Contractors who spray rice, orchards and small steep fields need a battery-powered multirotor crop-spraying drone that two people can lift off a light truck, make ready, and fly all day. The buyer is a farm-machinery brand selling through dealers. Dealers do the repairs, so a crash should cost a few pieces, not the aircraft.

It works outdoors at 0 to 40 °C in dust, fertiliser and pesticide, and is hosed down each evening. It lands full on rough ground. It must not start while anything opened for transport is left unlocked. It takes the brand's own flight battery: 52.2 V, 30 Ah, 12.1 kg, body 136 × 272 × 205 mm, with a groove in each side and a handle on top.

The maker has casting, moulding, machining, press, welding, composite, painting and electronics shops, and the trade's usual suppliers of motors, sensors and stock sections.

| Target | Value |
|---|---|
| Volume | 30,000 a year |
| Works cost, without battery | US$5,500 |
| Tank and payload | 40 L, 40 kg |
| Mass with battery, tank empty | at most 60 kg |
| Hover at full payload | 7 minutes |
| Spray rate | at least 12 L/min |
| Size ready to fly | within 3.5 × 3.5 m |
| Size packed for the road | within 2.0 × 1.3 × 1.0 m |
| One motor lost at full payload | comes down under control |
| Hard landing, full | twice its weight, all on one side |
| Battery change | one person, no tools |

## Design

**Lift inside 3.5 m**

I allow 52 kg for the aircraft with its battery, so it takes off at 92 kg and hovers on 92 × 9.81 = 903 N. Two limits pull against each other: 7 minutes from a 52.2 × 30 = 1,566 Wh pack asks for large, slow rotors, and 3.5 m caps them.

Four single rotors could be 1.7 m across, but losing one loses the aircraft. Six in a ring that fills 3.5 m come to 1.12 m each, 5.9 m² of disc on six arms. Four pairs, one rotor above the other, at 1,372 mm give the same 5.9 m² on four arms and in less width. I take the pairs. Neighbouring discs clear each other by about 70 mm.

Each of the eight rotors carries 113 N in hover. I budget 13 kW, or 31 A at each speed controller and 39 A in the motor's phases. At 48 rpm/V a motor gives 0.2 N m/A, so hover takes 7.8 N m of its 11 N m rating, with 15.3 N m at peak. That drives the blades directly, with no reducer. I buy stator and magnet ring and cast the housing myself, because the bell must also carry the blade pins.

Laid-up carbon blades would strain the cost aim at 480,000 a year. I mould them in PA6-GF30, 12 mm thick at the root, over a core of the same nylon so that the thick root cools without voids. A blade of about 250 g with its mass at 280 mm pulls 0.25 × 0.28 × 262² = 4.8 kN at 2,500 rpm. The eye has (34 − 12.1) × 12 = 263 mm² beside its hole, so it sees 18 MPa on average. The hole's edge takes about three times that and lift adds bending, so creep and fatigue in warm, damp nylon have to be worked out before release. Each blade pivots on a steel sleeve round an M8 screw, and a cast clamp ties the two screws together at the top.

**Arms that fold past each other**

Arms that unplug would leave cables and hoses to couple in a muddy field, so they fold. The rear hinges stand 130 mm higher than the front ones and all lean back 7.5°. The front arms therefore sink as they fold rearward, and the rear arms rise over them.

At peak current one pod lifts 2 × 113 × 77/39 = 446 N. The arm is a bought carbon tube, 50 mm across with a 2 mm wall. At the root socket the moment is 446 × 0.64 = 285 N m, which over 3,480 mm³ gives 82 MPa. The weakest section is the hose slot in the rear tubes, at about 113 MPa before its corners raise that. The tube's lay-up must be specified for this peak, and a slotted arm then load-cycled on its hinge.

The hinge is an M10 bolt through two cheeks whose middles are 70 mm apart. 446 × 0.77 / 0.070 = 4.9 kN on each, or 82 MPa on a 10 × 6 mm bearing area. Forks milled from solid would be stiff but dear. I cast the cheeks in A380 and dowel them to milled faces on the crossbeams, so that the castings themselves need only their holes machined.

A lever and a turnbuckle hold the arm against its stop. Shut, the lever lies 7.7° past dead centre under a hook that the thumb must push aside. The turnbuckle is set 0.5 mm long, which I estimate clamps the arm with 1.6 kN. An inductive sensor sees the rod only past dead centre, and the controllers refuse to start without that signal.

**Forty litres between the beams**

The centre frame is a rectangle of 6061-T6 extrusions: 44 × 64 mm crossbeams and 30 × 60 mm side beams with cast joiners bonded and screwed into their ends. A moulded carbon tub might be lighter, but it is slow to make and hard for a dealer to mend.

The blow-moulded HDPE tank has a wide top over the side beams and a belly between them. It rests on four load cells, which take about 100 N of liquid each on average when full; the front pair carries more than the rear. Two bought pumps plug into a tee under it.

The spray goes out through spinning discs below the rear rotors. At 12 L/min each disc throws 0.1 kg/s from a 44 mm radius. At 10,000 rpm that is 46 m/s, and 0.1 × 46 × 0.044 = 0.20 N m, just the motor's rating.

In a hard landing each leg on one side takes 903 N. At the rear socket's mouth the leg stands 87 mm off the line of the foot: 79 N m over 785 mm³ is 100 MPa in the 28 × 1.5 mm tube. Both skids are bent from that tube and tied by two braces.

**Current and liquid across a hinge**

Hover draws 249 A. Two 25 mm² pairs run from the battery socket to a potted distribution board on each crossbeam. From there an AWG10 pair feeds each controller, and three AWG8 leads run on to its motor. The arm's wires cross the hinge in a spiral wrap and continue inside the tube. Hose and atomizer cable go through the rear tubes and down the lower motor's hollow post into the lance, so nothing hangs near a blade. The controllers sit in finned cast cases on the tube, just inside the pod.

The battery drops in behind the tank on two rails, and a slam latch holds it.

The frame goes together first, then skids, battery bay and distribution boards. Arms arrive complete with motors and controller boards. Nose shelves, tank, propellers and lances follow, then most of the harnesses, the covers and the battery. A broken arm comes off with its hinge bolt and the lever's pivot screw once its plugs and, at the rear, its hose are free. The plugs' glued boots must then be renewed.

**Against the brief**

- Volume: castings, mouldings and extrusions suit 30,000 a year.
- Cost: not costed, so not shown; quotes and shop times must be added up before release. Cast hinges, moulded blades and an extruded frame serve it.
- Tank: about 42 L up to the spout from its outline; to be tested by filling.
- Mass: 52 kg intended. My tally of pieces and wire comes nearer 57 kg. Both are under 60 kg, but a tally is no proof at 5% below the limit, so it must be weighed; larger rotors, longer arms and baffles have only 3 kg to grow in.
- Hover: missed. 1,566 Wh / 13 kW = 7.2 minutes with the pack run flat, but at 57 kg power rises by 8% and this falls to 6.7, with no reserve in it. Larger rotors must use the width still free, so that charge is left for landing; blades, motors, arms, mass, packed size and hover time have to be worked out again, and the hover then tested.
- Spray rate: to be tested, with the disc motors at their rating before air drag is counted; the discs must turn slower than 10,000 rpm or get stronger motors.
- Ready to fly: 3.06 × 2.85 m, met as modelled; the larger rotors must keep within 3.5 m too.
- Packed: about 1.64 × 1.07 × 0.90 m, met with the present rotors. The lower rear blades park 52° off their arms and set the width.
- Motor lost: to carry its whole corner, the survivor of a pair needs about 78 A, or 82 A at 57 kg, and 1.4 times its hover speed. It peaks at 77 A and can't pass 48 × 52.2 = 2,500 rpm, so it falls short. The flight controller therefore also stops the rotor in the opposite corner that turns the survivor's way. The six left then hold the aircraft level and free of yaw at 8/6 of hover thrust: 39 × 8/6 = 52 A in each motor, and 6 × 31 × (8/6)^1.5 = 286 A from the pack. At 57 kg that is 55 A and 310 A of the pack's 345 A, which leaves only 7% of thrust for steering, so it is to be tested full and on a low pack.
- Hard landing: the leg tubes have margin, with 100 × 97/92 = 105 MPa at 57 kg against a yield of about 240 MPa; sockets and frame to be tested.
- Start lock: missed. The sensors bar a start until every lever is past dead centre, but they do not see whether its hook has caught. A switch in each catch must also bar the start until the hook is over the lever. Its seat, clear of the thumb and of the cradles when the arms are folded, and a sealed way for its leads into the tube have to be worked out, and the lock then tested.
- Battery change: met without tools, but one hand frees the latch while the other lifts 12.1 kg.
- Hose-down: gaskets, boots and potting are in place; to be tested.
- Heat, dust and chemicals: open. The motors draw in dust and spray with their cooling air, so the windings' coating and the bearings' seals have to be specified, and motors and controllers measured in full hover at 40 °C.

There are four more weak spots. The pack's 345 A limit leaves 43 A a controller, and (43/31)^⅔ gives only 24% of spare thrust when full, or 18% if the aircraft weighs 57 kg empty. The larger rotors must raise that, and gust tests at full payload must be passed before release. The liquid's centre lies 90 mm ahead of the rotors' centre, so filling moves the balance forward, by 40 × 90 / 92 = 39 mm if the empty balance is at the rotors' centre and by more if it lies behind. The new arms must put the rotors' centre between the empty and the full balance. The tank has no baffles, so sloshing needs flight tests; baffles must go in, and their shape, their hold in a blown tank and room for the litres they take have to be worked out. Blade flutter, which I expect only above 3,000 rpm, needs a spin test too.

The larger rotors, catch switches and baffles are not in the model that follows, and I hold back its release for all three.

design.py (build123d, millimetres) builds the pieces and their assembly, and ends with product, the parts list, where each made piece names the folder of its shop programs. Its other words: bodies: what moves as one, the first standing still; joins: how the copies of a body hold; joints: a tree, each at 0 in the pose drawn; flexible: thin and springy; stops: copies that meet at the end of a range; loops: pins that close a linkage; order: each copy with the way it comes from, and how far; show: about six seconds of the product at work; bends: pressed aside as the other moves; carries: the load of its use; yearly: how many are made in a year; spec: the ratings, loads, sizes and flows of such a product; drives: what moves each axis; tools: tool points with their payload; balances: it walks, flies, swims or balances; harnesses: wires and cables with their ends, holds and runs, cut to length; tolerances: datums, sizes and fits that matter, by piece. Part 1 of 4:

FILE: design.py
"""Coaxial crop-spraying drone: 40 L tank, eight rotors on four folding arms. X forward, Y left, Z up, skids on the floor."""
import math
from collections import namedtuple

from build123d import *


# ---- Frame
FRONT_HINGE, REAR_HINGE = (340, 238, 482), (-235, 214, 612)
HINGE_LEAN = 7.5  # both hinge axes lean back, so the front arms fold down and the rear arms up
CROSS_W, CROSS_H = 44, 64
CROSS_WEB, CROSS_FLANGE, CROSS_LAND = 2, 3, 5.5  # the web that the side beams pull on, and the lands that take threads, are thick
CROSS_X, CROSS_END = -20, -30  # the crossbeam's middle and end, from the hinge
CROSS_IN, CROSS_OUT = CROSS_X - CROSS_W / 2, CROSS_X + CROSS_W / 2
SIDE_Y, SIDE_W, SIDE_H, SIDE_WEB, SIDE_FLANGE = 160, 30, 60, 1.6, 4.5
JOINER_L, JOINER_FLOOR, JOINER_BOLT_Z, JOINER_SCREWS = 54, 6.5, 16, ((31, 13), (31, -13))
CHEEK_H, CHEEK_FLOOR, HINGE_BOSS_H, STOP_H, STOP_D = 8, 3, 6, 10, 31.6
CORNER_BOLTS = [(CROSS_X + dx, y) for dx in (-13, 13) for y in (-39, -89)]
CORNER_DOWELS, DOWEL, CROSS_STOCK = [(CROSS_X, y) for _, y in CORNER_BOLTS[:2]], (6, 12), 0.5  # the cheeks are dowelled to milled faces
DOWEL_GRIP = 0.025  # a hole that keeps a dowel is reamed this much under size
AERIAL_STUD = (CROSS_X, -64)
ARM_TIE_Y, FEEDER_TIE_Y, TIE_SCREW, TIE_H = -80, 112, 11, 6

# ---- Arms: X along the tube from the hinge, the lock on -Y
ARM_ANGLE, TUBE_Y, TUBE_D, TUBE_WALL, TUBE_START = 55, -16, 50, 2, 62
FRONT_ARM, REAR_ARM = 735, 770
FRONT_FOLD, REAR_FOLD = 119, 119
FRONT_ROLL, REAR_ROLL, REAR_RISE = 14, 1, 3
SOCKET_END, SOCKET_R, ROOT_HALF, PAD_HALF, CATCH_X, CATCH_Y = 130, 28.2, 27, 30.4, 116, -46.5
SENSOR_X, SENSOR_HEAD, SENSOR_THREAD = 96, 7.5, 10.5  # it sees the rod only when that lies past dead centre
# The shut lever lies on the catch's ledges, 7.7 degrees past dead centre; the linkage springs 0.3 on its way there.
# The rod is set half a millimetre longer than its pins are apart, which takes up their play and clamps the arm with 1.6 kN; the lever then opens at 60 N.
LEVER_PIVOT, LEVER_PIN, ROOT_PIN = (35, -60), (135, -58.5), (60, -63)
LEVER_RIM, LEVER_DEPTH, LEVER_HALF, GRIP_HALF = -51, 23, 21.8, 13
HINGE_BUSH_D = 14  # the two bushes butt, so the hinge nut sets their flanges' friction without squeezing the hollow root
FORK_PLAY = 0.18  # until the hinge nut draws the cheeks onto the flanges

# ---- Pods: Z along the rotor axis, X outward along the tube
MOUNT_H, MOUNT_HALF, MOUNT_GAP, MOUNT_FLANGE, MOUNT_WIDE = 56, 35, 0.5, 8, 46
MOUNT_SLOT, MOUNT_SLOT_FLOOR, HOSE_HOLE = 17, 28, 22
CLAMP_SCREW, MOTOR_SCREW, COVER_SCREW = (26, 40), (24, 15), (12, 4.2)
POD_PIN, POD_PIN_X, POD_PIN_Z = (5, 32), -26, 22.5  # a dowel in each half enters the jig-drilled tube, and sets the rotors' tilt
MOTOR_SCREWS = [(a * MOTOR_SCREW[0], b * MOTOR_SCREW[1]) for a in (1, -1) for b in (1, -1)]
COVER_R, COVER_END_R, COVER_BAND, COVER_HALF, COVER_WALL, SNOUT_X = 76, 60, 27, 70, 1.6, -79.5
SNOUT_WIDE, SNOUT_HIGH = 58, 39
# motor, from its base face
BASE_D, STATOR_D, STATOR_BORE, STATOR_Z, STATOR_H, BELL_D, RING_BORE, FAN_D = 108, 100, 74, 14, 33, 113, 107, 140
POST_D, POST_BORE, POST_L, LANCE_POST_L, BEARING_D, BEARING_W = 25, 19, 64, 107, 37, 7
BEARINGS_Z, BEARING_SEAT, HUB_D, HUB_TOP = (16, 53), BEARING_D - 0.02, 43, 60  # the bearings have C3 play, and their outer rings go in with retaining compound
RIM_Z, BELL_TOP, FAN_TOP, PIN_TOP, LEAD_Y, FAN_SCREW_Y = 52, 57, 67, 69, 44, 44
# propeller
PROP_D, PROP_PITCH, BLADE_PIN, EYE_D, EYE_H, WASHER_T, SLEEVE_D, CLAMP_T = 1372, 480, 34, 34, 12, 1.5, 12, 5
WAVE_T = 0.6  # a wave washer on each pivot sets the blade's friction
BLADE_Z, BLADE_STACK = PIN_TOP + WASHER_T + EYE_H / 2, EYE_H + 2 * WASHER_T + WAVE_T
# radius, leading edge, trailing edge, thickness, rise, share of the full pitch; the blade thickens into its root, and is free of flutter to 3000 rpm
BLADE_ROWS = [(45, 15, -15, 11.2, 0, 0), (70, 18, -18, 12, 0, 0.08), (105, 21, -26, 12, -0.5, 0.36), (160, 27, -42, 11, 0.5, 0.76),
              (230, 30, -47, 9.6, 3.5, 0.95), (320, 28, -42, 8.2, 7, 1), (420, 24, -34, 6.6, 10, 1), (520, 19, -27, 5, 14, 1),
              (610, 13, -21, 3.4, 18, 1), (660, 7, -19, 2.5, 20, 1), (PROP_D / 2, -2, -18, 2, 21, 1)]
# speed controller: X along the tube, Z out from the tube's axis
ESC_X, ESC_L, ESC_BAY, ESC_W, ESC_BOARD_Z, ESC_H, FIN_H, FIN_PITCH, FINS = -148, 112, 12, 74, 31, 23, 5, 5, 14  # the bay for the wires lies beyond the board
ESC_BOARD, ESC_SCREWS = (104, 66), [(x, y) for x in (-47, 35) for y in (-28.5, 28.5)]
SADDLE_SCREW, ESC_PAD = (19.5, 28), (16, 0, 26, 40)
ESC_FET_X = (ESC_PAD[0] - 7.1, ESC_PAD[0] + 7.1)
ESC_WIRE_X, ESC_WIRES, ESC_SIGNAL_Y = 47, {"BAT": -14.5, "GND": -4.5, "U": 6, "V": 16, "W": 26}, -26.5
ESC_TERMINALS, TERMINAL_H = [("BAT", "GND"), ("U", "V", "W")], 13
GASKET_T, GASKET_GAP = 2, 1.6  # free, and squeezed
BOARD_T = 1.6

# ---- Lance, from the end of the lower motor's post; X toward its foot
LANCE_FOOT_X, LANCE_FOOT_Z, LANCE_FOOT_D, LANCE_HALF, LANCE_WALL = 72, -196, 58, 19, 2
COLLAR_D, COLLAR_TOP, COLLAR_FOOT, SPIGOT_D, SPIGOT_END = 42, 12, -16, 28, -38
LANCE_SCREWS = [(19, -27), (-19, -27), (40, -84), (52, -128)]
DISC_Z, DISC_D, OUTER_DISC_D = -214, 72, 88

# ---- Landing gear
SKID_D, SKID_WALL, SKID_R, SKID_Y, SKID_LEAN, FOOT_R = 28, 1.5, 75, 235, 8.5, 18
FOOT_X, ARCH_H, ARCH_ANGLE, KNEE_H, FRONT_KNEE, REAR_KNEE = 310, 82, 35, 150, 8, 20
SOCKET_L, SOCKET_SEAT, LEG_BOLT_Z = 74, 16, 60
BRACE_D, BRACE_WALL, FRONT_BRACE_Z, REAR_BRACE_Z, BRACE_GAP = 20, 2.5, 259, 240, 17
TEE_SCREWS, FOOT_SCREWS = ((24, 16), (24, -16), (-19.5, 0)), ((-19, 21), (19, 21))

# ---- Tank and spray system
TANK_WALL, TANK_EDGE, TANK_TOP, TANK_FLOOR, TANK_BACK, SHOULDER = 2.6, 14, 778, 276, -15, 52
NECK_X, NECK_D, NECK_H, SUMP_X, PUMP_Z, TEE_HALF, METER_Z = 42, 104, 30, 24, 232, 32, 385
SPOUT_D, NECK_RING_H, NECK_LUG, NECK_LUG_W, CAP_TURN = 100, 17, 2.6, 18, 45  # the cap's twist lock
CELLS_X, CELL_H, TANK_FOOT_T, CELL_Y = (-42, 92), 18, 4, 160
HOSE_D = 10

# ---- Battery bay, nose and tail
BATTERY_X, BATTERY_SIZE, TRAY_Z, SHEET_T, SHEET_R = -115, (136, 272, 205), 490, 2, 4
TRAY_L, TRAY_TOP, TRAY_BOLTS, BATTERY_LIFT = 130, 618, (-195, -165), 320
FRONT_CRADLE_X, CRADLE_PITCH = 100, 30
SOCKET_X, SOCKET_SCREWS = -142, [(x, y) for x in (-22, 22) for y in (-60, 60)]
SHELF_BEND_X, SHELF_FLAP = 10, 48
RADAR_X, RADAR_D, RADAR_TOP, REAR_RADAR_DROP = 424, 108, 744, 82
LAMP_Y, LAMP_Z, STEREO_Y, STEREO_Z, NOSE_SCREW = 114, 533, 66, 576, (488, 92, 574)
NOSE_RIM_X, NOSE_TAIL_X, NOSE_SEAM_X, NOSE_STEP, NOSE_EAR_T, NOSE_HOLE = 384, 257, 497, 0.5, 2.5, 5
NOSE_SIDE_SCREWS = [(488, 156, 523), (NOSE_RIM_X, 182, 523)]  # behind the lamp, and on the rim
HUB_BOARD, HUB_SCREWS, STANDOFF_L = (132, 58), [(x, y) for x in (-38, 38) for y in (-24, 24)], 8
MODULE_L, MODULE_W, MODULE_BASE_H, MODULE_H, MODULE_BOARD = 108, 60, 7, 13, (100, 52)
MODULE_SCREWS, PORT_Y, PORT_PITCH = [(x, y) for x in (-46, 46) for y in (-22, 22)], 16, 13
CLINCH_HOLE = 4.2  # for a self-clinching M3 nut
MODULE_PORTS = [(-33.3, PORT_Y, 6), *[(k * PORT_PITCH - 18.8, PORT_Y, 4) for k in range(5)]]  # x, y, pins
HUB_FEED, HUB_PLUG, HUB_CANS = (10, -19), (47, 12), ((-26, -16), (26, -16))
HUB_PORTS = {"arm -1": (-24, 20, 6), "link 1": (-8, 20, 6), "link 2": (8, 20, 6), "arm 1": (24, 20, 6),
             "disc -1": (-33.5, 7, 6), "unit 1": (-19.8, 7, 4), "unit 2": (-7.6, 7, 4), "unit 3": (4.6, 7, 4), "pump": (18.3, 7, 6), "disc 1": (33.5, 7, 6)}
HUB_RAILS = {"disc -1": "VDISC1", "pump": "VPUMP", "disc 1": "VDISC2"}
HUB_FUSES, HUB_TVS = {"VAUX": (-13, -3.5)} | {rail: (HUB_PORTS[key][0], -3.5) for key, rail in HUB_RAILS.items()}, (-23, -5)
POTTING_H, POTTING_UNDER, BOOT_H, BOOT_NECK = 6, 3.5, 20, {4: 5.4, 6: 6.4}
HUB_WIRE_HOLES = [(s * HUB_FEED[0], HUB_FEED[1], 6.8) for s in (-1, 1)]
VOLTS, HOVER_AMPS, RATED_AMPS = 52.2, 31, 55
BUS_PINS, CELL_PINS = {"VAUX": "1", "GND": "2", "CANH": "3", "CANL": "4"}, ("+3V3", "GND", "SIG_{}P", "SIG_{}N")
THROTTLE_PINS = {"THRA": "5", "THRB": "6"}
ESC_PINS = ("CANH", "CANL", *THROTTLE_PINS, "+10V", "LOCK")
TAIL_DEPTH, TAIL_STUD_Y, TAIL_STUD_Z, TAIL_STUD_L = 108, 97, 24, 90

# ---------------------------------------------------------------- Features
CUT, X, Y, Z = Mode.SUBTRACT, Vector(1, 0, 0), Vector(0, 1, 0), Vector(0, 0, 1)
Hole = namedtuple("Hole", "at along d depth kind", defaults=["drill"])  # kind: drill, ream, tap (through) or blind (tapped)
PITCH = {3: 0.5, 4: 0.7, 5: 0.8, 6: 1, 8: 1.25, 10: 1.5}


def plane(origin=(0, 0, 0), z=Z, x=None):
    z = Vector(z).normalized()
    x = Vector(x) if x is not None else (X if abs(z.X) < 0.9 else Y)
    return Plane(origin, x_dir=x - z * x.dot(z), z_dir=z)


def at(origin=(0, 0, 0), z=Z, x=None):
    return Location(plane(origin, z, x))


def point(place, *p):
    return (place * Pos(*p)).position


def way(place, *d):
    return point(place, *d) - place.position


def polar(r, angle):
    return r * math.cos(math.radians(angle)), r * math.sin(math.radians(angle))


def outline(points, radius=0):
    """A polygon with round corners; a third number is that corner's own radius."""
    if sum(a[0] * b[1] - b[0] * a[1] for a, b in zip(points, [*points[1:], points[0]])) < 0:
        points = points[::-1]
    face = Face(Wire.make_polygon([p[:2] for p in points]))
    radii = {p[:2]: p[2] if len(p) > 2 else radius for p in points}
    for r in sorted(set(radii.values()) - {0}):
        face = face.fillet_2d(r, [v for v in face.vertices() if any(q == r and math.dist(p, (v.X, v.Y)) < 1e-5 for p, q in radii.items())])
    return face


def rect(length, width, radius=0, x=0, y=0):
    return outline([(x + a * length / 2, y + b * width / 2) for a, b in ((-1, -1), (1, -1), (1, 1), (-1, 1))], radius)


def disc(d, x=0, y=0):
    return Face(Wire.make_circle(d / 2, Plane((x, y, 0))))


def prism(shape, start, end, draft=0, on=Location()):
    """The shape drawn from one level to another, narrowing by the draft as it goes."""
    solid = Solid.extrude_taper(shape, Z * abs(end - start), draft) if draft else Solid.extrude(shape, Z * abs(end - start))
    return (solid if end > start else solid.mirror(Plane.XY)).moved(on * Pos(0, 0, start))


def spun(profile, on=Location()):
    """A profile of (radius, height) turned about Z."""
    return Solid.revolve(outline(profile).moved(Rot(90, 0, 0)), 360, Axis.Z).moved(on)


def cone(origin, along, d, length, draft=0):
    r = d / 2 - length * math.tan(math.radians(draft))
    return Solid.make_cone(d / 2, r, length, plane(origin, along)) if draft else Solid.make_cylinder(r, length, plane(origin, along))


def brick(x0, x1, y0, y1, z0, z1):
    return Solid.make_box(abs(x1 - x0), abs(y1 - y0), abs(z1 - z0), Plane((min(x0, x1), min(y0, y1), min(z0, z1))))


def pad(shape, start, end, draft=0, on=Location()):
    add(prism(shape, start, end, draft, on))


def pocket(shape, start, end, draft=0, on=Location()):
    add(prism(shape, start, end, draft, on), mode=CUT)


def turn(profile, on=Location(), mode=Mode.ADD):
    add(spun(profile, on), mode=mode)


def boss(origin, along, d, length, draft=0):
    add(cone(origin, along, d, length, draft))


def bore(origin, along, d, length, draft=0):
    add(cone(origin, along, d, length, draft), mode=CUT)


def drill(holes):
    """Holes from a table; a blind thread's core hole runs on for three pitches."""
    for h in holes:
        r, core, end = h.d / 2, (h.d - PITCH.get(h.d, 0)) / 2, h.depth + 3 * PITCH.get(h.d, 0)
        tip = [(core, h.depth), (core, end), (0, end + 0.6 * core)] if h.kind == "blind" else [(0, h.depth)]
        turn([(0, -1), (r, -1), (r, h.depth), *tip], at(h.at, h.along), CUT)


def faceted(facets, edge, inset=0, both=True):
    """A convex body behind flat facets (a point and the outward normal), its edges rounded; both: mirrored in Y."""
    body = brick(-2000, 2000, -2000, 2000, -2000, 2000)
    for p, n in facets:
        for s in (1, -1) if both and n[1] else (1,):
            normal = Vector(n[0], s * n[1], n[2]).normalized()
            body = body.split(Plane(Vector(p[0], s * p[1], p[2]) - normal * edge, z_dir=normal), Keep.BOTTOM)
    return body.offset_3d([], edge - inset, kind=Kind.ARC)


def thread(d, start, end, male=False, pitch=None):
    return {"male": male, "d": d, "pitch": pitch or PITCH[d], "from": list(start), "to": list(end)}


def threads(holes):
    return [thread(h.d, h.at, Vector(h.at) + Vector(h.along) * h.depth) for h in holes if h.kind in ("tap", "blind")]


# ---------------------------------------------------------------- Datums
FRONT = Pos(FRONT_HINGE[0], 0, FRONT_HINGE[2]) * Rot(0, -HINGE_LEAN, 0)
REAR = Pos(REAR_HINGE[0], 0, REAR_HINGE[2]) * Rot(0, -HINGE_LEAN, 0) * Rot(0, 0, 180)
END, HINGE_Y = {"front": FRONT, "rear": REAR}, {"front": FRONT_HINGE[1], "rear": REAR_HINGE[1]}
ARM_L, FOLD = {"front": FRONT_ARM, "rear": REAR_ARM}, {"front": FRONT_FOLD, "rear": REAR_FOLD}
SIDE_RUN = point(FRONT, CROSS_IN, 0, 0) - point(REAR, CROSS_IN, 0, 0)
SIDE_L, SIDE_SLOPE = SIDE_RUN.length, math.degrees(math.atan2(-SIDE_RUN.Z, SIDE_RUN.X))
SIDE = Pos(point(REAR, CROSS_IN, 0, 0) + SIDE_RUN / 2) * Rot(0, SIDE_SLOPE, 0)
MITRE = SIDE_SLOPE + HINGE_LEAN
FLIP, ACROSS, ALONG = Rot(180, 0, 0), Rot(90, 0, 0), at(z=X, x=Y)  # ACROSS: sketch in X and Z; ALONG: sketch in Y and Z
FLAP = Pos(0, 0, -SHEET_R) * Rot(0, -HINGE_LEAN, 0) * Pos(0, 0, SHEET_R)
UPPER_SHELF = FRONT * Pos(SHELF_BEND_X, 0, CROSS_H / 2) * FLAP.inverse()
LOWER_SHELF = FRONT * Pos(SHELF_BEND_X, 0, -CROSS_H / 2 - SHEET_T) * FLAP.inverse()


def upright(end, side):
    """1 where a corner's pieces stand as drawn, -1 where they are turned over; side is 1 on the left."""
    return side if end == "front" else -side


def corner(end, side):
    up = upright(end, side)
    return END[end] * Pos(0, up * HINGE_Y[end], 0) * Rot(0 if up > 0 else 180, 0, 0)


def arm(end, side, fold=0):
    return corner(end, side) * Rot(0, 0, ARM_ANGLE + fold)


def root(end, side, fold=0):
    return arm(end, side, fold) * Rot(0, -REAR_RISE * upright(end, side) * (end == "rear"), 0)


def pod(end, side):
    up = upright(end, side)
    return root(end, side) * Pos(ARM_L[end], TUBE_Y, 0) * Rot((0 if up > 0 else 180) + up * (FRONT_ROLL if end == "front" else -REAR_ROLL), 0, 0)


def skid(side):
    return Pos(0, side * SKID_Y, FOOT_R) * Rot(side * SKID_LEAN, 0, 0)


def leg(end, side):
    """The leg's axis, upward from its knee."""
    s, knee = (1, FRONT_KNEE) if end == "front" else (-1, REAR_KNEE)
    rise, run = polar(1, knee)
    return Axis(point(skid(side), s * (FOOT_X + SKID_R), 0, KNEE_H), way(skid(side), -s * run, 0, rise))


def under(end, side):
    """The face under a corner that its leg socket is bolted to, Z down."""
    return END[end] * Pos(0, upright(end, side) * HINGE_Y[end], -CROSS_H / 2 - CHEEK_H) * FLIP


def leg_socket(end, side):
    return at(Plane(under(end, side)).intersect(leg(end, side)), -leg(end, side).direction, X)


def brace_joint(end, side):
    return Plane.XY.offset(FRONT_BRACE_Z if end == "front" else REAR_BRACE_Z).intersect(leg(end, side))


# ---------------------------------------------------------------- Frame
def crossbeam_section():
    roof, rib, web, land = CROSS_H / 2 - CROSS_FLANGE, CROSS_H / 2 - CROSS_LAND, CROSS_OUT - CROSS_WEB, CROSS_OUT - CROSS_LAND
    half = [(CROSS_IN + CROSS_LAND, roof), (CROSS_X - 7, roof), (CROSS_X - 4.5, rib), (CROSS_X + 4.5, rib), (CROSS_X + 7, roof), (land, roof), (land, 20), (web, 16.5), (web, 7.5), (land, 4)]
    return rect(CROSS_W, CROSS_H + 2 * CROSS_STOCK, 2, CROSS_X).cut(outline(half + [(x, -z) for x, z in half[::-1]], 1)).face()


SHELF_SCREWS = {shelf: [(CROSS_X - SHELF_BEND_X, s * y) for y in ys for s in (1, -1)] for shelf, ys in (("upper", (72, 112)), ("lower", (20, 55)))}


def crossbeam_holes(end):
    holes = [Hole((x, s * (HINGE_Y[end] + y), CROSS_H / 2), -Z, 6.4, CROSS_H + 1) for x, y in CORNER_BOLTS for s in (1, -1)]
    holes += [Hole((x, s * (HINGE_Y[end] + y), CROSS_H / 2), -Z, DOWEL[0] - DOWEL_GRIP, CROSS_H + 1, "ream") for x, y in CORNER_DOWELS for s in (1, -1)]
    for y in (SIDE_Y, -SIDE_Y):
        for z in (JOINER_BOLT_Z, -JOINER_BOLT_Z):
            holes += [Hole((CROSS_IN, y, z), X, 6.6, 7), Hole((CROSS_OUT, y, z), -X, 11, 7)]
    holes += [Hole((CROSS_OUT, s * (HINGE_Y[end] + ARM_TIE_Y + TIE_SCREW), 0), -X, 4, 7.5, "tap") for s in (1, -1)]
    holes += [Hole((CROSS_OUT, y, z), -X, 3, 7.5, "tap") for y, z in HUB_SCREWS]
    if end == "rear":
        holes += [Hole((CROSS_X, s * LATCH_SCREW_Y, CROSS_H / 2), -Z, 5, 7.5, "tap") for s in (1, -1)] + [Hole((CROSS_X, 0, -CROSS_H / 2), Z, 4, 7.5, "tap")]
        return holes + [Hole((CROSS_OUT, s * TAIL_STUD_Y, TAIL_STUD_Z), -X, 4, 7.5, "tap") for s in (1, -1)]
    holes += [Hole((CROSS_X, FEEDER_TIE_Y, -CROSS_H / 2), Z, 4, 7.5, "tap")]
    return holes + [Hole((SHELF_BEND_X + x, y, s * CROSS_H / 2), Z * -s, 5, 7.5, "tap") for s, shelf in ((1, "upper"), (-1, "lower")) for x, y in SHELF_SCREWS[shelf]]


def make_crossbeam(end):
    with BuildPart() as beam:
        pad(crossbeam_section(), -HINGE_Y[end] - CROSS_END, HINGE_Y[end] + CROSS_END, on=ACROSS)
        for s in (1, -1):
            pocket(rect(2 * CROSS_W, 2 * HINGE_Y[end], 0, CROSS_X), s * CROSS_H / 2, s * CROSS_H)
        drill(crossbeam_holes(end))
    return beam.part


def side_beam_section():
    return rect(SIDE_W, SIDE_H, 2).cut(rect(SIDE_W - 2 * SIDE_WEB, SIDE_H - 2 * SIDE_FLANGE, 1)).face()


CRADLE_BOLTS = (FRONT_CRADLE_X - CRADLE_PITCH / 2, FRONT_CRADLE_X + CRADLE_PITCH / 2)
CELL_SCREWS = (-44, -32)
BEAM_SLEEVE_D = 8  # keeps the bolts from crushing the beam
TIE_X = {"rear": -124, "middle": -10, "front": 140}


def tie_seat(where, face):
    """A tie mount's place on one face of a side beam."""
    return at((TIE_X[where], face.Y * SIDE_W / 2, face.Z * SIDE_H / 2), face)


def side_beam_holes():
    holes = [Hole((s * (SIDE_L / 2 - x), SIDE_W / 2, z), -Y, 5.5, SIDE_W + 1) for s in (1, -1) for x, z in JOINER_SCREWS]
    holes += [Hole((x, SIDE_W / 2, 0), -Y, BEAM_SLEEVE_D + 0.1, SIDE_W + 1) for x in (*TRAY_BOLTS, *CRADLE_BOLTS)]
    holes += [Hole(point(tie_seat(where, face), TIE_SCREW, 0, 0), -face, 4, 6.5, "tap") for where, face in (("rear", Z), ("middle", -Z), ("front", -Z))]
    holes += [Hole(point(tie_seat("rear", face), TIE_SCREW, 0, 0), -face, 2.8, 3) for face in (Y, -Y)]
    return holes + [Hole((x + dx, 0, SIDE_H / 2), -Z, 4, 6.5, "tap") for x in CELLS_X for dx in CELL_SCREWS]


def make_side_beam():
    with BuildPart() as beam:
        pad(side_beam_section(), -SIDE_L / 2 - 30, SIDE_L / 2 + 30, on=ALONG)
        for angle in (0, 180):
            add(brick(0, 80, -40, 40, -60, 60).moved(Rot(0, angle, 0) * Pos(SIDE_L / 2, 0, 0) * Rot(0, -MITRE, 0)), mode=CUT)
        drill(side_beam_holes())
    return beam.part


JOINER_FACE, JOINER_W, JOINER_H = Rot(0, -MITRE, 0), SIDE_W - 2 * SIDE_WEB - 0.1, SIDE_H - 2 * SIDE_FLANGE - 0.1
JOINER_HOLES = [Hole(point(JOINER_FACE, s * JOINER_BOLT_Z, 0, 0), way(JOINER_FACE, Z), 6, JOINER_FLOOR + 2.6, "tap") for s in (1, -1)]
JOINER_HOLES += [Hole((x, s * JOINER_W / 2, z), Y * -s, 5, 9, "tap") for z, x in JOINER_SCREWS for s in (1, -1)]


def make_beam_joiner(machined=True):
    """A cup that is bonded into the side beam's end with gap-filling epoxy, and screwed; its slanted floor is bolted to the crossbeam."""
    with BuildPart() as joiner:
        pad(rect(JOINER_H, JOINER_W, 3), -13, JOINER_L, 0.5)
        split(bisect_by=Plane(JOINER_FACE))
        add(prism(rect(JOINER_H - 6, JOINER_W - 12, 3), JOINER_L, -13, 1).split(Plane(JOINER_FACE).offset(JOINER_FLOOR)), mode=CUT)
        drill(JOINER_HOLES if machined else [])
    return joiner.part


STOP_AT = tuple(point(Rot(0, 0, ARM_ANGLE), *LEVER_PIVOT))[:2]
CHEEK_OUTLINE = [(CROSS_IN + 0.3, -100, 5), (CROSS_OUT, -100, 5), (12, -62, 30), (88, -24, 18), (88, 13, 18), (-17, 24, 22), (CROSS_IN + 0.3, -28, 10)]
CHEEK_POCKETS = [[(-38, -81), (-29, -81), (-29, -47), (-38, -47)], [(-11, -81), (2, -81), (9, -57), (6, -47), (-11, -47)],
                 [(-36, -30), (-3, -30), (-3, -17), (-16, -9), (-21, 5)], [(4, -41), (14, -56), (30, -48), (12, -15), (1, -17)],
                 [(34, -46), (66, -30), (50, -18), (47, -6), (17, -6), (16, -14)], [(17, -2), (47, -2), (52, 12), (10, 17)]]


def cheek_holes(hand):
    holes = [Hole((x, hand * y, CHEEK_H), -Z, 6.4, CHEEK_H + 1) for x, y in CORNER_BOLTS]
    holes += [Hole((x, hand * y, CHEEK_H), -Z, DOWEL[0] + 0.1, CHEEK_H + 1, "ream") for x, y in CORNER_DOWELS]
    return holes + [Hole((0, 0, HINGE_BOSS_H), -Z, 10.05, HINGE_BOSS_H + 1, "ream"), Hole((STOP_AT[0], hand * STOP_AT[1], -STOP_H), Z, 6.1, 5),
                    Hole((AERIAL_STUD[0], hand * AERIAL_STUD[1], CHEEK_H), -Z, 8, CHEEK_H + 3, "tap")]


def make_hinge_cheek(hand, machined=True):
    """Two cheeks on a crossbeam's end make the arm's fork; the hollow boss carries the lever and stops the open arm."""
    stop = Vector(STOP_AT[0], hand * STOP_AT[1])
    with BuildPart() as cheek:
        pad(outline([(x, hand * y, r) for x, y, r in CHEEK_OUTLINE]), 0, CHEEK_H, 3)
        for shape in CHEEK_POCKETS:
            pocket(outline([(x, hand * y) for x, y in shape], 2), CHEEK_H, CHEEK_FLOOR, 5)
        boss(stop, -Z, STOP_D, STOP_H, 1.5)
        bore(stop + Z * CHEEK_H, -Z, 26, CHEEK_H + STOP_H - 3.5, 3)
        bore(Z * CHEEK_H, -Z, 24, CHEEK_H - HINGE_BOSS_H, 10)
        for h in cheek_holes(hand):
            bore(h.at, h.along, h.d - 2, h.depth, 3)
        drill(cheek_holes(hand) if machined else [])
    return cheek.part


CRADLE_W, CRADLE_BAND, CRADLE_RIB, CRADLE_FOOT, LINER_T, CRADLE_WRAP = 14, 4, 4.5, 3, 4, 20  # the jaws reach 20 degrees past the arm's middle
CRADLE_GRIP = {"front": TUBE_D / 2, "rear": SOCKET_R}  # the rear one takes the root fitting


def cradle_bolts(end):
    return CRADLE_BOLTS if end == "front" else TRAY_BOLTS


def cradle_seat(end):
    """The folded arm's slant on the beam, and where it passes its cradle: across from the bolts' middle, and out from the beam's side."""
    folded = Pos(sum(cradle_bolts(end)) / 2, SIDE_Y + SIDE_W / 2, 0).inverse() * SIDE.inverse() * root(end, 1, FOLD[end])
    run = way(folded, X)
    slant = math.degrees(math.atan(run.Z / run.X))
    folded = Rot(0, slant, 0) * folded
    p = Plane.YZ.intersect(Axis(point(folded, 0, TUBE_Y, 0), way(folded, X)))
    return slant, p.Z, p.Y


def cradle_ring(end, half):
    """A section, given by its half, turned about the folded arm and opened by a flared mouth."""
    _, up, out = cradle_seat(end)
    centre, (y, z) = Pos(0, abs(up), out) * ALONG, polar(CRADLE_GRIP[end], CRADLE_WRAP)
    mouth = outline([(y - 4, z - 7), (y + 24, z + 42), (-y - 24, z + 42), (4 - y, z - 7)])
    ring = spun(half + [(r, -x) for r, x in half[::-1] if x], centre * Rot(0, 0, 90))
    return ring.cut(*[prism(mouth, s * CRADLE_W, 0, 0.6, centre) for s in (1, -1)])


def cradle_holes(end):
    """One diagonal pair serves on the left, the other on the right."""
    x, y = polar(CRADLE_PITCH / 2, cradle_seat(end)[0])
    return [cone((a * x, b * y, -1), Z, 5.6, CRADLE_FOOT + 2, 0.5) for a in (1, -1) for b in (1, -1)]


def make_arm_cradle(end):
    """Sprung jaws on the side beam that the folded arm snaps into; X along the arm, Y toward the jaws, Z out from the beam."""
    _, up, out = cradle_seat(end)
    up, r, w = abs(up), CRADLE_GRIP[end] + LINER_T, CRADLE_W / 2
    back = r + CRADLE_BAND
    lean = math.degrees(math.atan2(out, up))
    stalk = outline([(-14, 0.5), (14, 0.5), *[(up + y, out + z) for y, z in (polar(r - 1, lean - 130), polar(r - 1, lean + 130))]])
    hollow = Face(stalk.outer_wire().offset_2d(-3))
    with BuildPart() as cradle:
        for s in (1, -1):
            pad(stalk, 0, s * (w - 1), 0.6, ALONG)
            pocket(hollow, s * w, s * 1.4, 0.6, ALONG)
        bore((-CRADLE_W, up, out), X, 2 * r + 2, 2 * CRADLE_W)
        add(cradle_ring(end, [(r, 0), (r + 0.07, w), (back - 0.06, w), (back, 1.6), (back + CRADLE_RIB - 0.02, 1.6), (back + CRADLE_RIB, 0)]))
        for s in (1, -1):
            pad(rect(32, 2 * CRADLE_FOOT + 0.24), 0, s * 23, 0.5, ALONG)
        split(bisect_by=Plane.XY)
        add(cradle_holes(end), mode=CUT)
    return cradle.part


def make_cradle_liner(end):
    r = CRADLE_GRIP[end]
    with BuildPart() as liner:
        add(cradle_ring(end, [(r, CRADLE_W / 2), (r + LINER_T, CRADLE_W / 2)]))
    return liner.part


# ---------------------------------------------------------------- Landing gear
def skid_corners():
    """The skid's straights meet at these points (x, height in the skid's plane), from the front leg's end to the rear leg's."""
    tops = [point(skid(1).inverse() * leg_socket(end, 1), 0, 0, SOCKET_SEAT) for end in END]
    low = SKID_R - SKID_R * math.tan(math.radians(90 + ARCH_ANGLE) / 2)
    half = [(FOOT_X + SKID_R, KNEE_H), (FOOT_X + SKID_R, low), (FOOT_X + SKID_R - (ARCH_H - low) / math.tan(math.radians(ARCH_ANGLE)), ARCH_H)]
    return [(tops[0].X, tops[0].Z), *half, *[(-x, h) for x, h in half[::-1]], (tops[1].X, tops[1].Z)]


def skid_holes():
    return [Hole(point(skid(1).inverse() * leg_socket(end, 1), 0, 0, LEG_BOLT_Z) + Y * SKID_D / 2, -Y, 5.3, SKID_D + 1) for end in END]


def make_skid():
    with BuildPart() as tube:
        with BuildLine() as path:
            FilletPolyline([(x, 0, h) for x, h in skid_corners()], radius=SKID_R)
        with BuildSketch(plane(path.wire() @ 0, path.wire() % 0)):
            Circle(SKID_D / 2)
            Circle(SKID_D / 2 - SKID_WALL, mode=CUT)
        sweep(path=path.wire())
        drill(skid_holes())
    return tube.part


def leg_socket_holes(end, side):
    face, hand = leg_socket(end, side).inverse() * under(end, side), -upright(end, side)
    return [*[Hole(point(face, x, hand * y, 0), way(face, Z), 6, 11, "tap") for x, y in CORNER_BOLTS], Hole((0, 18, LEG_BOLT_Z), -Y, 5.3, 37)]


def leg_socket_core():
    return cone(Z * -25, Z, 27.4, 25 + SOCKET_SEAT, 1)


def make_leg_socket(end, side, machined=True):
    """Z runs down the leg; the flange lies at the corner's slant, with a gusset fore and aft."""
    face, hand = leg_socket(end, side).inverse() * under(end, side), -upright(end, side)
    with BuildPart() as socket:
        flange = [outline([(CROSS_IN + k, hand * (-100 + k)), (8, hand * (-100 + k)), (36 - k, hand * (-80 + k)), (36 - k, hand * (-48 - k)),
                           (8, hand * (CROSS_END - k)), (CROSS_IN + k, hand * (CROSS_END - k))], 6).moved(Pos(0, 0, z) * face) for k, z in ((0, 0), (0.6, 9))]
        loft(flange, ruled=True)
        boss(Z * -16, Z, 36.6, SOCKET_L + 16, 0.8)
        tips = sorted((point(face, x, hand * AERIAL_STUD[1], 0) for x in (CROSS_IN + 3, 33)), key=lambda p: p.X)
        gusset = outline([(tips[0].X, tips[0].Z + 3), (tips[1].X, tips[1].Z + 3), (15, SOCKET_L - 2), (-15, SOCKET_L - 2)])
        add(prism(gusset, -10, 10, on=ACROSS) & prism(rect(200, 6.4), -30, SOCKET_L, 0.9))
        split(bisect_by=Plane(face))
        add(leg_socket_core(), mode=CUT)
        bore(Z * SOCKET_L, -Z, 27.6, SOCKET_L - SOCKET_SEAT, 1)
        if machined:
            bore(Z * SOCKET_L, -Z, SKID_D + 0.2, SOCKET_L - SOCKET_SEAT)
            drill(leg_socket_holes(end, side))
    return socket.part


RADAR_LUGS = (-50, 50)


def brace_half(end):
    return round(brace_joint(end, 1).Y - BRACE_GAP)


def brace_holes(end):
    return [Hole((0, y, BRACE_D / 2), -Z, 5.5, BRACE_D + 1) for y in RADAR_LUGS if end == "rear"]


def make_brace(end):
    with BuildPart() as brace:
        boss(Y * -brace_half(end), Y, BRACE_D, 2 * brace_half(end))
        bore(Y * -brace_half(end), Y, BRACE_D - 2 * BRACE_WALL, 2 * brace_half(end))
        drill(brace_holes(end))
    return brace.part


def screw_pins(spots, threaded, start, top):
    """Holes for 3.5 mm tapping screws between two half shells: a pilot, or a clearance hole under a sunk head."""
    pilot = [(0, start - 1), (1.3, start - 1), (1.45, start + 11), (1.9, start + 11), (2.2, top), (0, top)]
    sunk = [(0, start - 1), (1.95, start - 1), (1.95, start + 3), (3.5, start + 3), (3.8, top), (0, top)]
    return [spun(pilot if t else sunk, Pos(*spot)) for spot, t in zip(spots, threaded)]


CLAMP_GAP, TEE_SLANT = 0.3, 8.2


def make_brace_clamp(hand):
    """Half of the tee that clamps a brace (X) to a leg; the hand with the sunk heads is screwed to the other."""
    slant = Rot(0, 0, -hand * TEE_SLANT)
    with BuildPart() as clamp:
        add((cone(Y * -30, Y, SKID_D + 6, 60) & prism(rect(60, 56), 0, 20, 2)).moved(slant))
        add(cone((0, 0, 0), X, BRACE_D + 6, 60) & prism(rect(104, 60), 0, 20, 2))
        pad(outline([(8, -26), (27, -23), (46, -11), (46, 11), (27, 23), (8, 26)], 3), 0, 3.3, 3)
        for spot in TEE_SCREWS:
            boss(spot, Z, 10.6, 10.2, 2)
        split(bisect_by=Plane.XY.offset(CLAMP_GAP))
        add(cone(Y * -40, Y, SKID_D + 0.15, 80).moved(slant), mode=CUT)
        bore((0, 0, 0), X, BRACE_D, 70)
        add(screw_pins(TEE_SCREWS, [hand < 0] * 3, CLAMP_GAP, 20), mode=CUT)
    return clamp.part


def make_skid_foot():
    """Half of the wear shoe round the skid's lowest bend; Y up."""
    bend = Plane((0, SKID_R, 0))
    with BuildPart() as foot:
        add(Solid.make_torus(SKID_R, FOOT_R, bend) & prism(outline([(-30, -25), (30, -25), (22, 30), (-22, 30)]), CLAMP_GAP, 22, 2))
        for x, y in FOOT_SCREWS:
            boss((x, y + 2, CLAMP_GAP), Z, 11, 9, 2)
        add(Solid.make_torus(SKID_R, SKID_D / 2, bend), mode=CUT)
        add(screw_pins([(x, y + 2) for x, y in FOOT_SCREWS], (True, False), CLAMP_GAP, 20), mode=CUT)
    return foot.part


# ---------------------------------------------------------------- Arm root and lock
def root_holes(rise):
    hinge = Rot(0, rise, 0)
    holes = [Hole(point(hinge, 0, 0, PAD_HALF), way(hinge, -Z), HINGE_BUSH_D, 2 * PAD_HALF + 1, "ream"), Hole(point(hinge, *ROOT_PIN, 11), way(hinge, -Z), 6, 23, "ream")]
    return holes + [Hole((x, CATCH_Y, catch_drop(rise, x)), Y, d, 8.5, "tap") for x, d in ((SENSOR_X, 8), (CATCH_X, 5))]


def catch_drop(rise, x=CATCH_X):
    return -x * math.tan(math.radians(rise))


def root_cores(rise):
    """The tube's socket, the cable passage behind it, and the slot between the rod's ears."""
    socket = spun([(0, 58), (21.8, 58), (22, TUBE_START), (23.9, TUBE_START), (24.8, SOCKET_END), (0, SOCKET_END)], Pos(0, TUBE_Y, 0) * ALONG)
    passage = prism(rect(51, 47.4, 5, TUBE_Y), -20, 58, 0.8, ALONG)
    slot = prism(rect(44, 9), -28, -0.5, 1, Rot(0, rise, 0) * at((ROOT_PIN[0], -45, 0), Y))
    return socket, passage, slot


def make_arm_root(rise, machined=True):
    """Built square to the tube; the hinge axis leans by the arm's rise."""
    hinge = Rot(0, rise, 0)
    plan = outline([(-15, 13, 6), (TUBE_START, 13, 3), (TUBE_START, -45, 3), (22, -45, 2), (20, -34, 8), (-15, -13, 12)])
    with BuildPart() as fitting:
        for s in (1, -1):
            pad(plan, 0, s * ROOT_HALF, 1.5)
        for s in (1, -1):
            boss(point(hinge, 0, 0, s * 20), way(hinge, Z * s), 23.4, PAD_HALF - 20, 5)
            for y in (-18, 0, 18):
                pad(rect(36, 3, 1, 42, TUBE_Y + y), s * (ROOT_HALF - 1), s * (ROOT_HALF + 1.2), 3)
            pad(outline([(47, -42), (54, ROOT_PIN[1] - 7.5, 7), (66, ROOT_PIN[1] - 7.5, 7), (78, -42)]), 0, s * 9.6 + point(hinge, *ROOT_PIN).Z, 2)
            pad(rect(CATCH_X - SENSOR_X + 16, 10, 2, (CATCH_X + SENSOR_X) / 2, CATCH_Y + 5), 0, s * 9 + catch_drop(rise), 0.5)
        turn([(0, 59), (SOCKET_R, 59), (SOCKET_R, SOCKET_END - 6), (27.4, SOCKET_END), (0, SOCKET_END)], Pos(0, TUBE_Y, 0) * ALONG)
        add(root_cores(rise), mode=CUT)
        if machined:
            bore((TUBE_START, TUBE_Y, 0), X, TUBE_D + 0.2, SOCKET_END)
            drill(root_holes(rise))
    return fitting.part


LEVER_HOLES = [Hole((*LEVER_PIVOT, LEVER_HALF), -Z, 6.1, 2 * LEVER_HALF + 1, "ream"), Hole((*LEVER_PIN, GRIP_HALF), -Z, 6, 2 * GRIP_HALF + 1, "ream")]
LEVER_FACE = Pos(0, LEVER_RIM, 0) * ACROSS


def lever_view(inset, start):
    half = [(start, LEVER_HALF - inset, 2), (74, LEVER_HALF - inset, 20), (100, GRIP_HALF - inset, 20), (205 - inset, GRIP_HALF - inset, 8 - inset)]
    return outline(half + [(x, -z, r) for x, z, r in half[::-1]])


def lever_plan(inset):
    back = LEVER_RIM - LEVER_DEPTH + inset
    return prism(outline([(0, -40), (0, back), (148, back, 30), (215, back + 13), (215, -40)]), -30, 30)


def lever_channel():
    return prism(lever_view(3, 10), 0, LEVER_DEPTH, 2, LEVER_FACE) & lever_plan(2.5)


def make_lock_lever(machined=True):
    """A channel that lies along the tube, over the rod."""
    with BuildPart() as lever:
        add(prism(lever_view(0, 26), 0, LEVER_DEPTH + 1, 1.5, LEVER_FACE) & lever_plan(0))
        add(lever_channel(), mode=CUT)
        drill(LEVER_HOLES if machined else [])
    return lever.part


ROD_L = math.dist(LEVER_PIN, ROOT_PIN)


def lock_travel(fold):
    """How far the rod turns in the lever: from shut over dead centre, and on until the arm has folded by so much."""
    lever = math.dist(LEVER_PIVOT, LEVER_PIN)
    spans = [(point(Rot(0, 0, angle), *ROOT_PIN) - LEVER_PIVOT).length for angle in (0, fold)]
    return -sum(math.degrees(math.acos((lever ** 2 + ROD_L ** 2 - span ** 2) / (2 * lever * ROD_L))) for span in spans)


def make_lock_rod():
    with BuildPart() as rod:
        boss((0, 0, 0), X, 6, ROD_L)
        for start, end in ((16, 20), (21, ROD_L - 21), (ROD_L - 20, ROD_L - 16)):
            pad(hexagon(10), start, end, on=ALONG)
        for x in (0, ROD_L):
            boss((x, 0, -3.9), Z, 13, 7.8)
            bore((x, 0, -4), Z, 6.06, 8)
    return rod.part


CATCH_W, CATCH_T, CATCH_HOOK = 14, 1.6, 2.9
CATCH_HOLES = [Hole((0, 0, CATCH_T), -Z, 5.3, CATCH_T + 1)]


def make_lever_catch(machined=True):
    """The shut lever lies on two ledges, under a square hook that the thumb must push aside; Z out from the root."""
    ledge, jaw, t = CATCH_Y - LEVER_RIM, GRIP_HALF + 0.3, CATCH_T
    back = ledge + LEVER_DEPTH + 0.2
    ledges = [(y + s * t / 2, z) for y in (-11, 11) for s, z in ((-1, t), (-1, ledge), (1, ledge), (1, t))]
    hook = [(jaw, back), (jaw - CATCH_HOOK, back), (jaw - CATCH_HOOK, back + 1), (jaw + 3, back + 12), (jaw + 3 + t, back + 11.4), (jaw + t, back + 5.6)]
    section = outline([(-jaw - t, 0), (-jaw - t, 10), (-jaw - 0.7, 10), (-jaw, 7), (-jaw, t), *ledges, (jaw, t), *hook, (jaw + t, 0)])
    with BuildPart() as catch:
        for s in (1, -1):
            pad(section, 0, s * CATCH_W / 2, 0.5, ALONG)
        drill(CATCH_HOLES if machined else [])
    return catch.part


def make_lock_sensor():
    with BuildPart() as sensor:
        boss((0, 0, 0), -Z, 8, SENSOR_THREAD)
        pad(hexagon(10), 0, 4)
        boss((0, 0, 0), Z, 8, SENSOR_HEAD)
    return sensor.part


WIRE_SLOT_X, WIRE_SLOT_DIP, HOSE_SLOT_X = -58, 22, 172
WIRE_SLOT, HOSE_SLOT, GROMMET_WALL, GROMMET_LIP = (40, 26, 12), (62, 17, 8), 1, 1.5
WIRE_SLOT_AT, HOSE_SLOT_AT = Pos(WIRE_SLOT_X, 0, 0) * Rot(90 + WIRE_SLOT_DIP, 0, 0), Pos(HOSE_SLOT_X - REAR_ARM, 0, 0) * FLIP


def make_arm_tube(end, side):
    """In the pod's coordinates, with the slots for the controllers' wires and, at the rear, the holes for the hose."""
    holes = root_holes(REAR_RISE * upright(end, side) * (end == "rear"))[-2:]
    with BuildPart() as tube:
        boss(X * MOUNT_HALF, -X, TUBE_D, ARM_L[end] + MOUNT_HALF - TUBE_START)
        bore(X * MOUNT_HALF, -X, TUBE_D - 2 * TUBE_WALL, ARM_L[end] + MOUNT_HALF)
        pocket(rect(*WIRE_SLOT), -30, 30, on=WIRE_SLOT_AT)
        add([cone(h.at, Y, h.d + 0.2, 12).moved(pod(end, side).inverse() * root(end, side)) for h in holes], mode=CUT)
        bore((POD_PIN_X, 0, -TUBE_D), Z, POD_PIN[0] + 0.1, 2 * TUBE_D)
        if end == "rear":
            bore((0, 0, 0), -Z, HOSE_HOLE, 30)
            pocket(rect(*HOSE_SLOT), 0, 30, on=HOSE_SLOT_AT)
    return tube.part


def make_slot_grommet(length, width, radius):
    """Keeps wires and hose off the cut carbon; drawn as it lies on the tube."""
    def grown(k):
        return prism(rect(length + 2 * k, width + 2 * k, radius + k), 0, 30)

    def wall(k):
        inner, outer = TUBE_D / 2 - TUBE_WALL - k, TUBE_D / 2 + k
        return spun([(inner, -length), (outer, -length), (outer, length), (inner, length)], ALONG)

    with BuildPart() as grommet:
        add(wall(GROMMET_WALL) & grown(GROMMET_LIP))
        add([wall(0).cut(grown(0)), grown(-GROMMET_WALL)], mode=CUT)
    return grommet.part


PLUG_FROM_HINGE, PLUG_X, PLUG_HOSE_Z = 290, -140, 15.5


def make_cable_plug():
    """Holds the harness in the middle of the tube, and the hose above it; 50 across when free."""
    with BuildPart() as plug:
        pad(disc(TUBE_D - 2 * TUBE_WALL).cut(disc(15.5), disc(HOSE_D, 0, PLUG_HOSE_Z)).face(), -5, 5, on=ALONG)
    return plug.part


# ---------------------------------------------------------------- Pod
def mount_section():
    """Seen along the tube: saddle, clamp flanges, two slanted legs, and a cross between them under the motor's plate."""
    half = [(MOUNT_WIDE, MOUNT_GAP), (MOUNT_WIDE, MOUNT_FLANGE), (34.5, MOUNT_FLANGE), (34.5, 15), (21, 45), (23, 52), (33, 53), (33, MOUNT_H)]
    voids = [[(-9, 52.8), (9, 52.8), (0, 43.5)], [(-8, 29.5), (8, 29.5), (0, 39)]]
    for s in (1, -1):
        voids += [[(s * y, z) for y, z in ((2.4, 41.2), (8.5, 47.5), (11, 44), (17.8, 44), (31.3, 14), (31.3, 9), (27, 9), (23, 17), (16, 24))]]
    return outline(half + [(-y, z) for y, z in half[::-1]], 0.8).cut(disc(TUBE_D), *[outline(v, 1) for v in voids]).face()


MOUNT_HOLES = [Hole((x, y, MOUNT_H), -Z, 5, 13, "tap") for x, y in MOTOR_SCREWS]
MOUNT_HOLES += [Hole((s * CLAMP_SCREW[0], t * CLAMP_SCREW[1], MOUNT_FLANGE), -Z, d, 9, kind) for s in (1, -1) for t, d, kind in ((1, 5.5, "drill"), (-1, 5, "tap"))]
MOUNT_SIDE_HOLES = [Hole((s * COVER_SCREW[0], s * MOUNT_WIDE, COVER_SCREW[1]), Y * -s, 4, 9, "blind") for s in (1, -1)]
MOUNT_SIDE_HOLES += [Hole((POD_PIN_X, 0, MOUNT_H), -Z, POD_PIN[0] - DOWEL_GRIP, MOUNT_H - POD_PIN_Z, "ream")]


def make_motor_mount():
    with BuildPart() as mount:
        pad(mount_section(), -MOUNT_HALF, MOUNT_HALF, on=ALONG)
        pocket(rect(2 * MOUNT_SLOT, 100), MOUNT_SLOT_FLOOR, MOUNT_H)
        bore((0, 0, 0), Z, HOSE_HOLE, MOUNT_H)
        drill(MOUNT_HOLES + MOUNT_SIDE_HOLES)
    return mount.part


BASE_FLOOR, BASE_RIM, BASE_WINDOW = 3.5, 8, (10, 22, 3, LEAD_Y + 0.8)
BASE_HOLES = [Hole((x, y, 0), Z, 5.5, BASE_FLOOR + 1) for x, y in MOTOR_SCREWS]


def make_motor_base(machined=True):
    """Carries the stator on its outer tube and the post in its middle; air and the phase leads pass its windows."""
    with BuildPart() as base:
        turn([(11.5, 0), (BASE_D / 2, 0), (BASE_D / 2 - 0.3, BASE_RIM), (51.8, BASE_RIM), (51.5, BASE_FLOOR + 0.7), (50.8, BASE_FLOOR), (39.3, BASE_FLOOR), (38.6, BASE_FLOOR + 0.7), (38.3, STATOR_Z + 0.5), (37.8, STATOR_Z + 0.5),
              (37.4, 36), (35, 36), (34.1, BASE_FLOOR + 1), (33.1, BASE_FLOOR), (19.6, BASE_FLOOR), (18.6, BASE_FLOOR + 1), (18.2, BEARINGS_Z[0] - 1.5), (14.4, BEARINGS_Z[0] - 1.2), (14.2, BEARINGS_Z[0] + 0.5), (12.1, BEARINGS_Z[0] + 0.5)])
        with PolarLocations(0, 8):
            pocket(rect(*BASE_WINDOW), BASE_FLOOR + 0.5, -1, 4)
        if machined:
            turn([(STATOR_BORE / 2, STATOR_Z), (41, STATOR_Z), (41, 40), (STATOR_BORE / 2 - 0.5, 40), (STATOR_BORE / 2 - 0.5, 36), (STATOR_BORE / 2, 35.5)], mode=CUT)
            turn([(0, -1), (POST_D / 2 - 0.02, -1), (POST_D / 2 - 0.02, BEARINGS_Z[0]), (16, BEARINGS_Z[0]), (16, 20), (0, 20)], mode=CUT)
            drill(BASE_HOLES)
    return base.part


def make_lead_grommet():
    """Lines the window that the phase leads pass."""
    with BuildPart() as grommet:
        pad(rect(*BASE_WINDOW), BASE_FLOOR + 0.5, 0, 4)
        pad(rect(13, BASE_WINDOW[1] + 3, 4.5, BASE_WINDOW[3]), 0, -1.2)
        pocket(rect(8, BASE_WINDOW[1] - 2, 2.3, BASE_WINDOW[3]), -2, 5)
    return grommet.part


CIRCLIP_Z, CIRCLIP_T, CIRCLIP_GROOVE, POST_HEAD, POST_THREAD = HUB_TOP + 0.05, 1.2, 23.9, (28, 2.5), 24

def make_motor_post(length):
    """The fixed hollow axle; the long one ends in an M24 x 1 thread for the lance."""
    r, (head_d, head_h) = POST_D / 2, POST_HEAD
    tip = [(r, length - 0.5), (r - 0.5, length)] if length == POST_L else [(r, length - COLLAR_TOP), (POST_THREAD / 2, length - COLLAR_TOP), (POST_THREAD / 2, length - 0.7), (POST_THREAD / 2 - 0.7, length)]
    with BuildPart() as post:
        turn([(POST_BORE / 2, -head_h), (head_d / 2, -head_h), (head_d / 2, 0), (r, 0), *tip, (POST_BORE / 2, length)])
        turn([(CIRCLIP_GROOVE / 2, HUB_TOP), (r + 1, HUB_TOP), (r + 1, HUB_TOP + 1.3), (CIRCLIP_GROOVE / 2, HUB_TOP + 1.3)], mode=CUT)  # DIN 471 groove for a 25 shaft
    return post.part


def make_stator():
    with BuildPart() as stator:
        end_turns = [(STATOR_BORE / 2 + 0.03, 0), (39.5, 0), (41, 3.5), (47, 3.5), (48.5, 1)]
        turn([(r, STATOR_Z - h) for r, h in end_turns] + [(r, STATOR_Z + STATOR_H + h) for r, h in end_turns[::-1]])
        teeth = [polar(r, 10 * k + a) for k in range(36) for r, a in ((47, -4), (STATOR_D / 2, -4), (STATOR_D / 2, 4), (47, 4))]
        pad(outline(teeth).cut(disc(84)).face(), STATOR_Z, STATOR_Z + STATOR_H)
    return stator.part


def make_magnet_ring():
    with BuildPart() as ring:
        turn([(RING_BORE / 2 + 0.03, 13), (BELL_D / 2, 13), (BELL_D / 2, RIM_Z), (RING_BORE / 2 + 0.03, RIM_Z), (RING_BORE / 2 + 0.03, STATOR_Z + STATOR_H),
              (STATOR_D / 2 + 0.6, STATOR_Z + STATOR_H), (STATOR_D / 2 + 0.6, STATOR_Z), (RING_BORE / 2 + 0.03, STATOR_Z)])
    return ring.part


BELL_HOLES = [Hole((s * BLADE_PIN, 0, PIN_TOP), -Z, 8, 18.5, "tap") for s in (1, -1)] + [Hole((0, s * FAN_SCREW_Y, BELL_TOP), -Z, 3, 5, "tap") for s in (1, -1)]
BELL_SPIGOT_Z, HUB_WAIST = 48.5, 34.5


def make_motor_bell(machined=True):
    """Turns on two bearings, and carries the magnet ring and the two blade pins; the motor's screws are reached through its vents."""
    low, high = BEARINGS_Z
    with BuildPart() as bell:
        turn([(18, low), (HUB_D / 2 + 0.3, low), (HUB_D / 2 + 0.8, 52.7), (HUB_D / 2 + 1.6, 53.5), (50.6, 53.5), (51.3, 52.8), (51.6, BELL_SPIGOT_Z), (53.9, BELL_SPIGOT_Z), (54.1, RIM_Z - 0.4), (BELL_D / 2, RIM_Z - 0.4),
              (BELL_D / 2 - 0.2, BELL_TOP), (21.7, BELL_TOP), (21.5, HUB_TOP), (18, HUB_TOP), (17.7, high + 0.5), (17.2, high + 0.5), (16.7, 38), (17.2, low + BEARING_W - 0.5), (17.7, low + BEARING_W - 0.5)])
        for s in (1, -1):
            boss((s * BLADE_PIN, 0, BELL_TOP), Z, 18, PIN_TOP - BELL_TOP, 2)
            bore((s * BLADE_PIN, 0, PIN_TOP), -Z, 6.2, 17, 2)
        for x, y in MOTOR_SCREWS:
            bore((x, y, BELL_TOP), -Z, 10, 3.6, 4)
        for angle in (30, 60, 120, 150, 210, 240, 300, 330):
            bore((*polar(43, angle), BELL_TOP), -Z, 14, 3.6, 4)
        if machined:
            r = BEARING_SEAT / 2
            turn([(0, low), (r + 0.4, low), (r, low + 0.4), (r, low + BEARING_W), (HUB_WAIST / 2, low + BEARING_W), (HUB_WAIST / 2, high), (r, high), (r, HUB_TOP - 0.4), (r + 0.4, HUB_TOP), (0, HUB_TOP)], mode=CUT)
            turn([(RING_BORE / 2, 45), (60, 45), (60, RIM_Z), (RING_BORE / 2, RIM_Z)], mode=CUT)
            turn([(HUB_D / 2, low), (25, low), (25, 40), (HUB_D / 2, 40)], mode=CUT)
            drill(BELL_HOLES)
    return bell.part


FAN_T, FAN_VANES = 1.8, 30


def make_fan_ring():
    """A disc on radial vanes, which draws cooling air through the motor."""
    with BuildPart() as fan:
        turn([(23, FAN_TOP - FAN_T), (FAN_D / 2, FAN_TOP - FAN_T), (FAN_D / 2 - 0.03, FAN_TOP), (23.2, FAN_TOP)])
        with PolarLocations(0, FAN_VANES):
            pad(rect(17, 1.5, 0, FAN_D / 2 - 9), FAN_TOP - FAN_T, BELL_TOP, 1.2)
        for s in (1, -1):
            boss((0, s * FAN_SCREW_Y, FAN_TOP - FAN_T), -Z, 10, FAN_TOP - FAN_T - BELL_TOP, 2)
            bore((0, s * FAN_SCREW_Y, FAN_TOP), -Z, 6.8, FAN_TOP - BELL_TOP - 2.2, 2)
            bore((0, s * FAN_SCREW_Y, BELL_TOP), Z, 3.4, 3)
            bore((s * BLADE_PIN, 0, FAN_TOP), -Z, 18.4, 3, 2)
    return fan.part


def blade_stations(hand):
    """Each section's place, chord and thickness, from the blade's pivot; hand 1 turns anticlockwise seen from above."""
    for r, lead, trail, thick, rise, share in BLADE_ROWS:
        run, climb = polar(1, share * math.degrees(math.atan(PROP_PITCH / (2 * math.pi * r))))
        chord, up = Vector(0, hand * run, climb), Vector(0, -hand * climb, run)
        yield Vector(r - BLADE_PIN, 0, rise) + chord * lead, chord * (trail - lead), up, thick, 0.035 * share * (lead - trail)


FOIL = [(1, 0), (0.8, 0.24), (0.55, 0.62), (0.3, 1), (0.12, 0.92), (0.03, 0.55)]  # along the chord, share of the thickness; the mass lies well forward
TRAILING_EDGE = 1
CORE_L, CORE_T, CORE_EYE_D, CORE_GATE_Y = 490, 4.4, 29, 22.4
CORE_FOIL = [(1, 0), (0.8, 0.4), (0.55, 0.8), (0.32, 1), (0.16, 0.8), (0.06, 0.25)]


def core_stations(hand):
    """The first shot lies on the camber line, in the thick part of each section."""
    for nose, chord, up, thick, camber in blade_stations(hand):
        start, end = 0.06, 0.4 + 0.025 * thick
        front, back = (nose + chord * t + up * 4 * camber * t * (1 - t) for t in (start, end))
        yield front, back - front, up, CORE_T - 0.32 * (EYE_H - thick), camber * (end - start) ** 2


def blade_body(stations, foil=FOIL, eye_d=EYE_D, eye_h=EYE_H):
    """The foil and its eye, without the pivot's hole."""
    sections = []
    for nose, chord, up, thick, camber in stations:
        upper, lower = ([nose + chord * t + up * (4 * camber * t * (1 - t) + s * k * (thick - TRAILING_EDGE) / 2) + Z * s * TRAILING_EDGE / 2 for t, k in foil] for s in (1, -1))
        curve = Edge.make_spline([*upper, nose, *lower[::-1]], parameters=list(range(2 * len(foil) + 1)))
        sections.append(Wire([curve, Edge.make_line(lower[0], upper[0])]))
    half = [(0, eye_h / 2), (eye_d / 2 - eye_h / 170, eye_h / 2)]
    return Solid.make_loft(sections).fuse(spun([*half, (eye_d / 2, 0), *[(r, -z) for r, z in half[::-1]]], Rot(0, 0, 180)))


def blade_pivot():
    r = SLEEVE_D / 2 + 0.05
    return spun([(0, -EYE_H), (r + 0.12, -EYE_H), (r, 0), (r + 0.12, EYE_H), (0, EYE_H)], Rot(0, 0, 180))
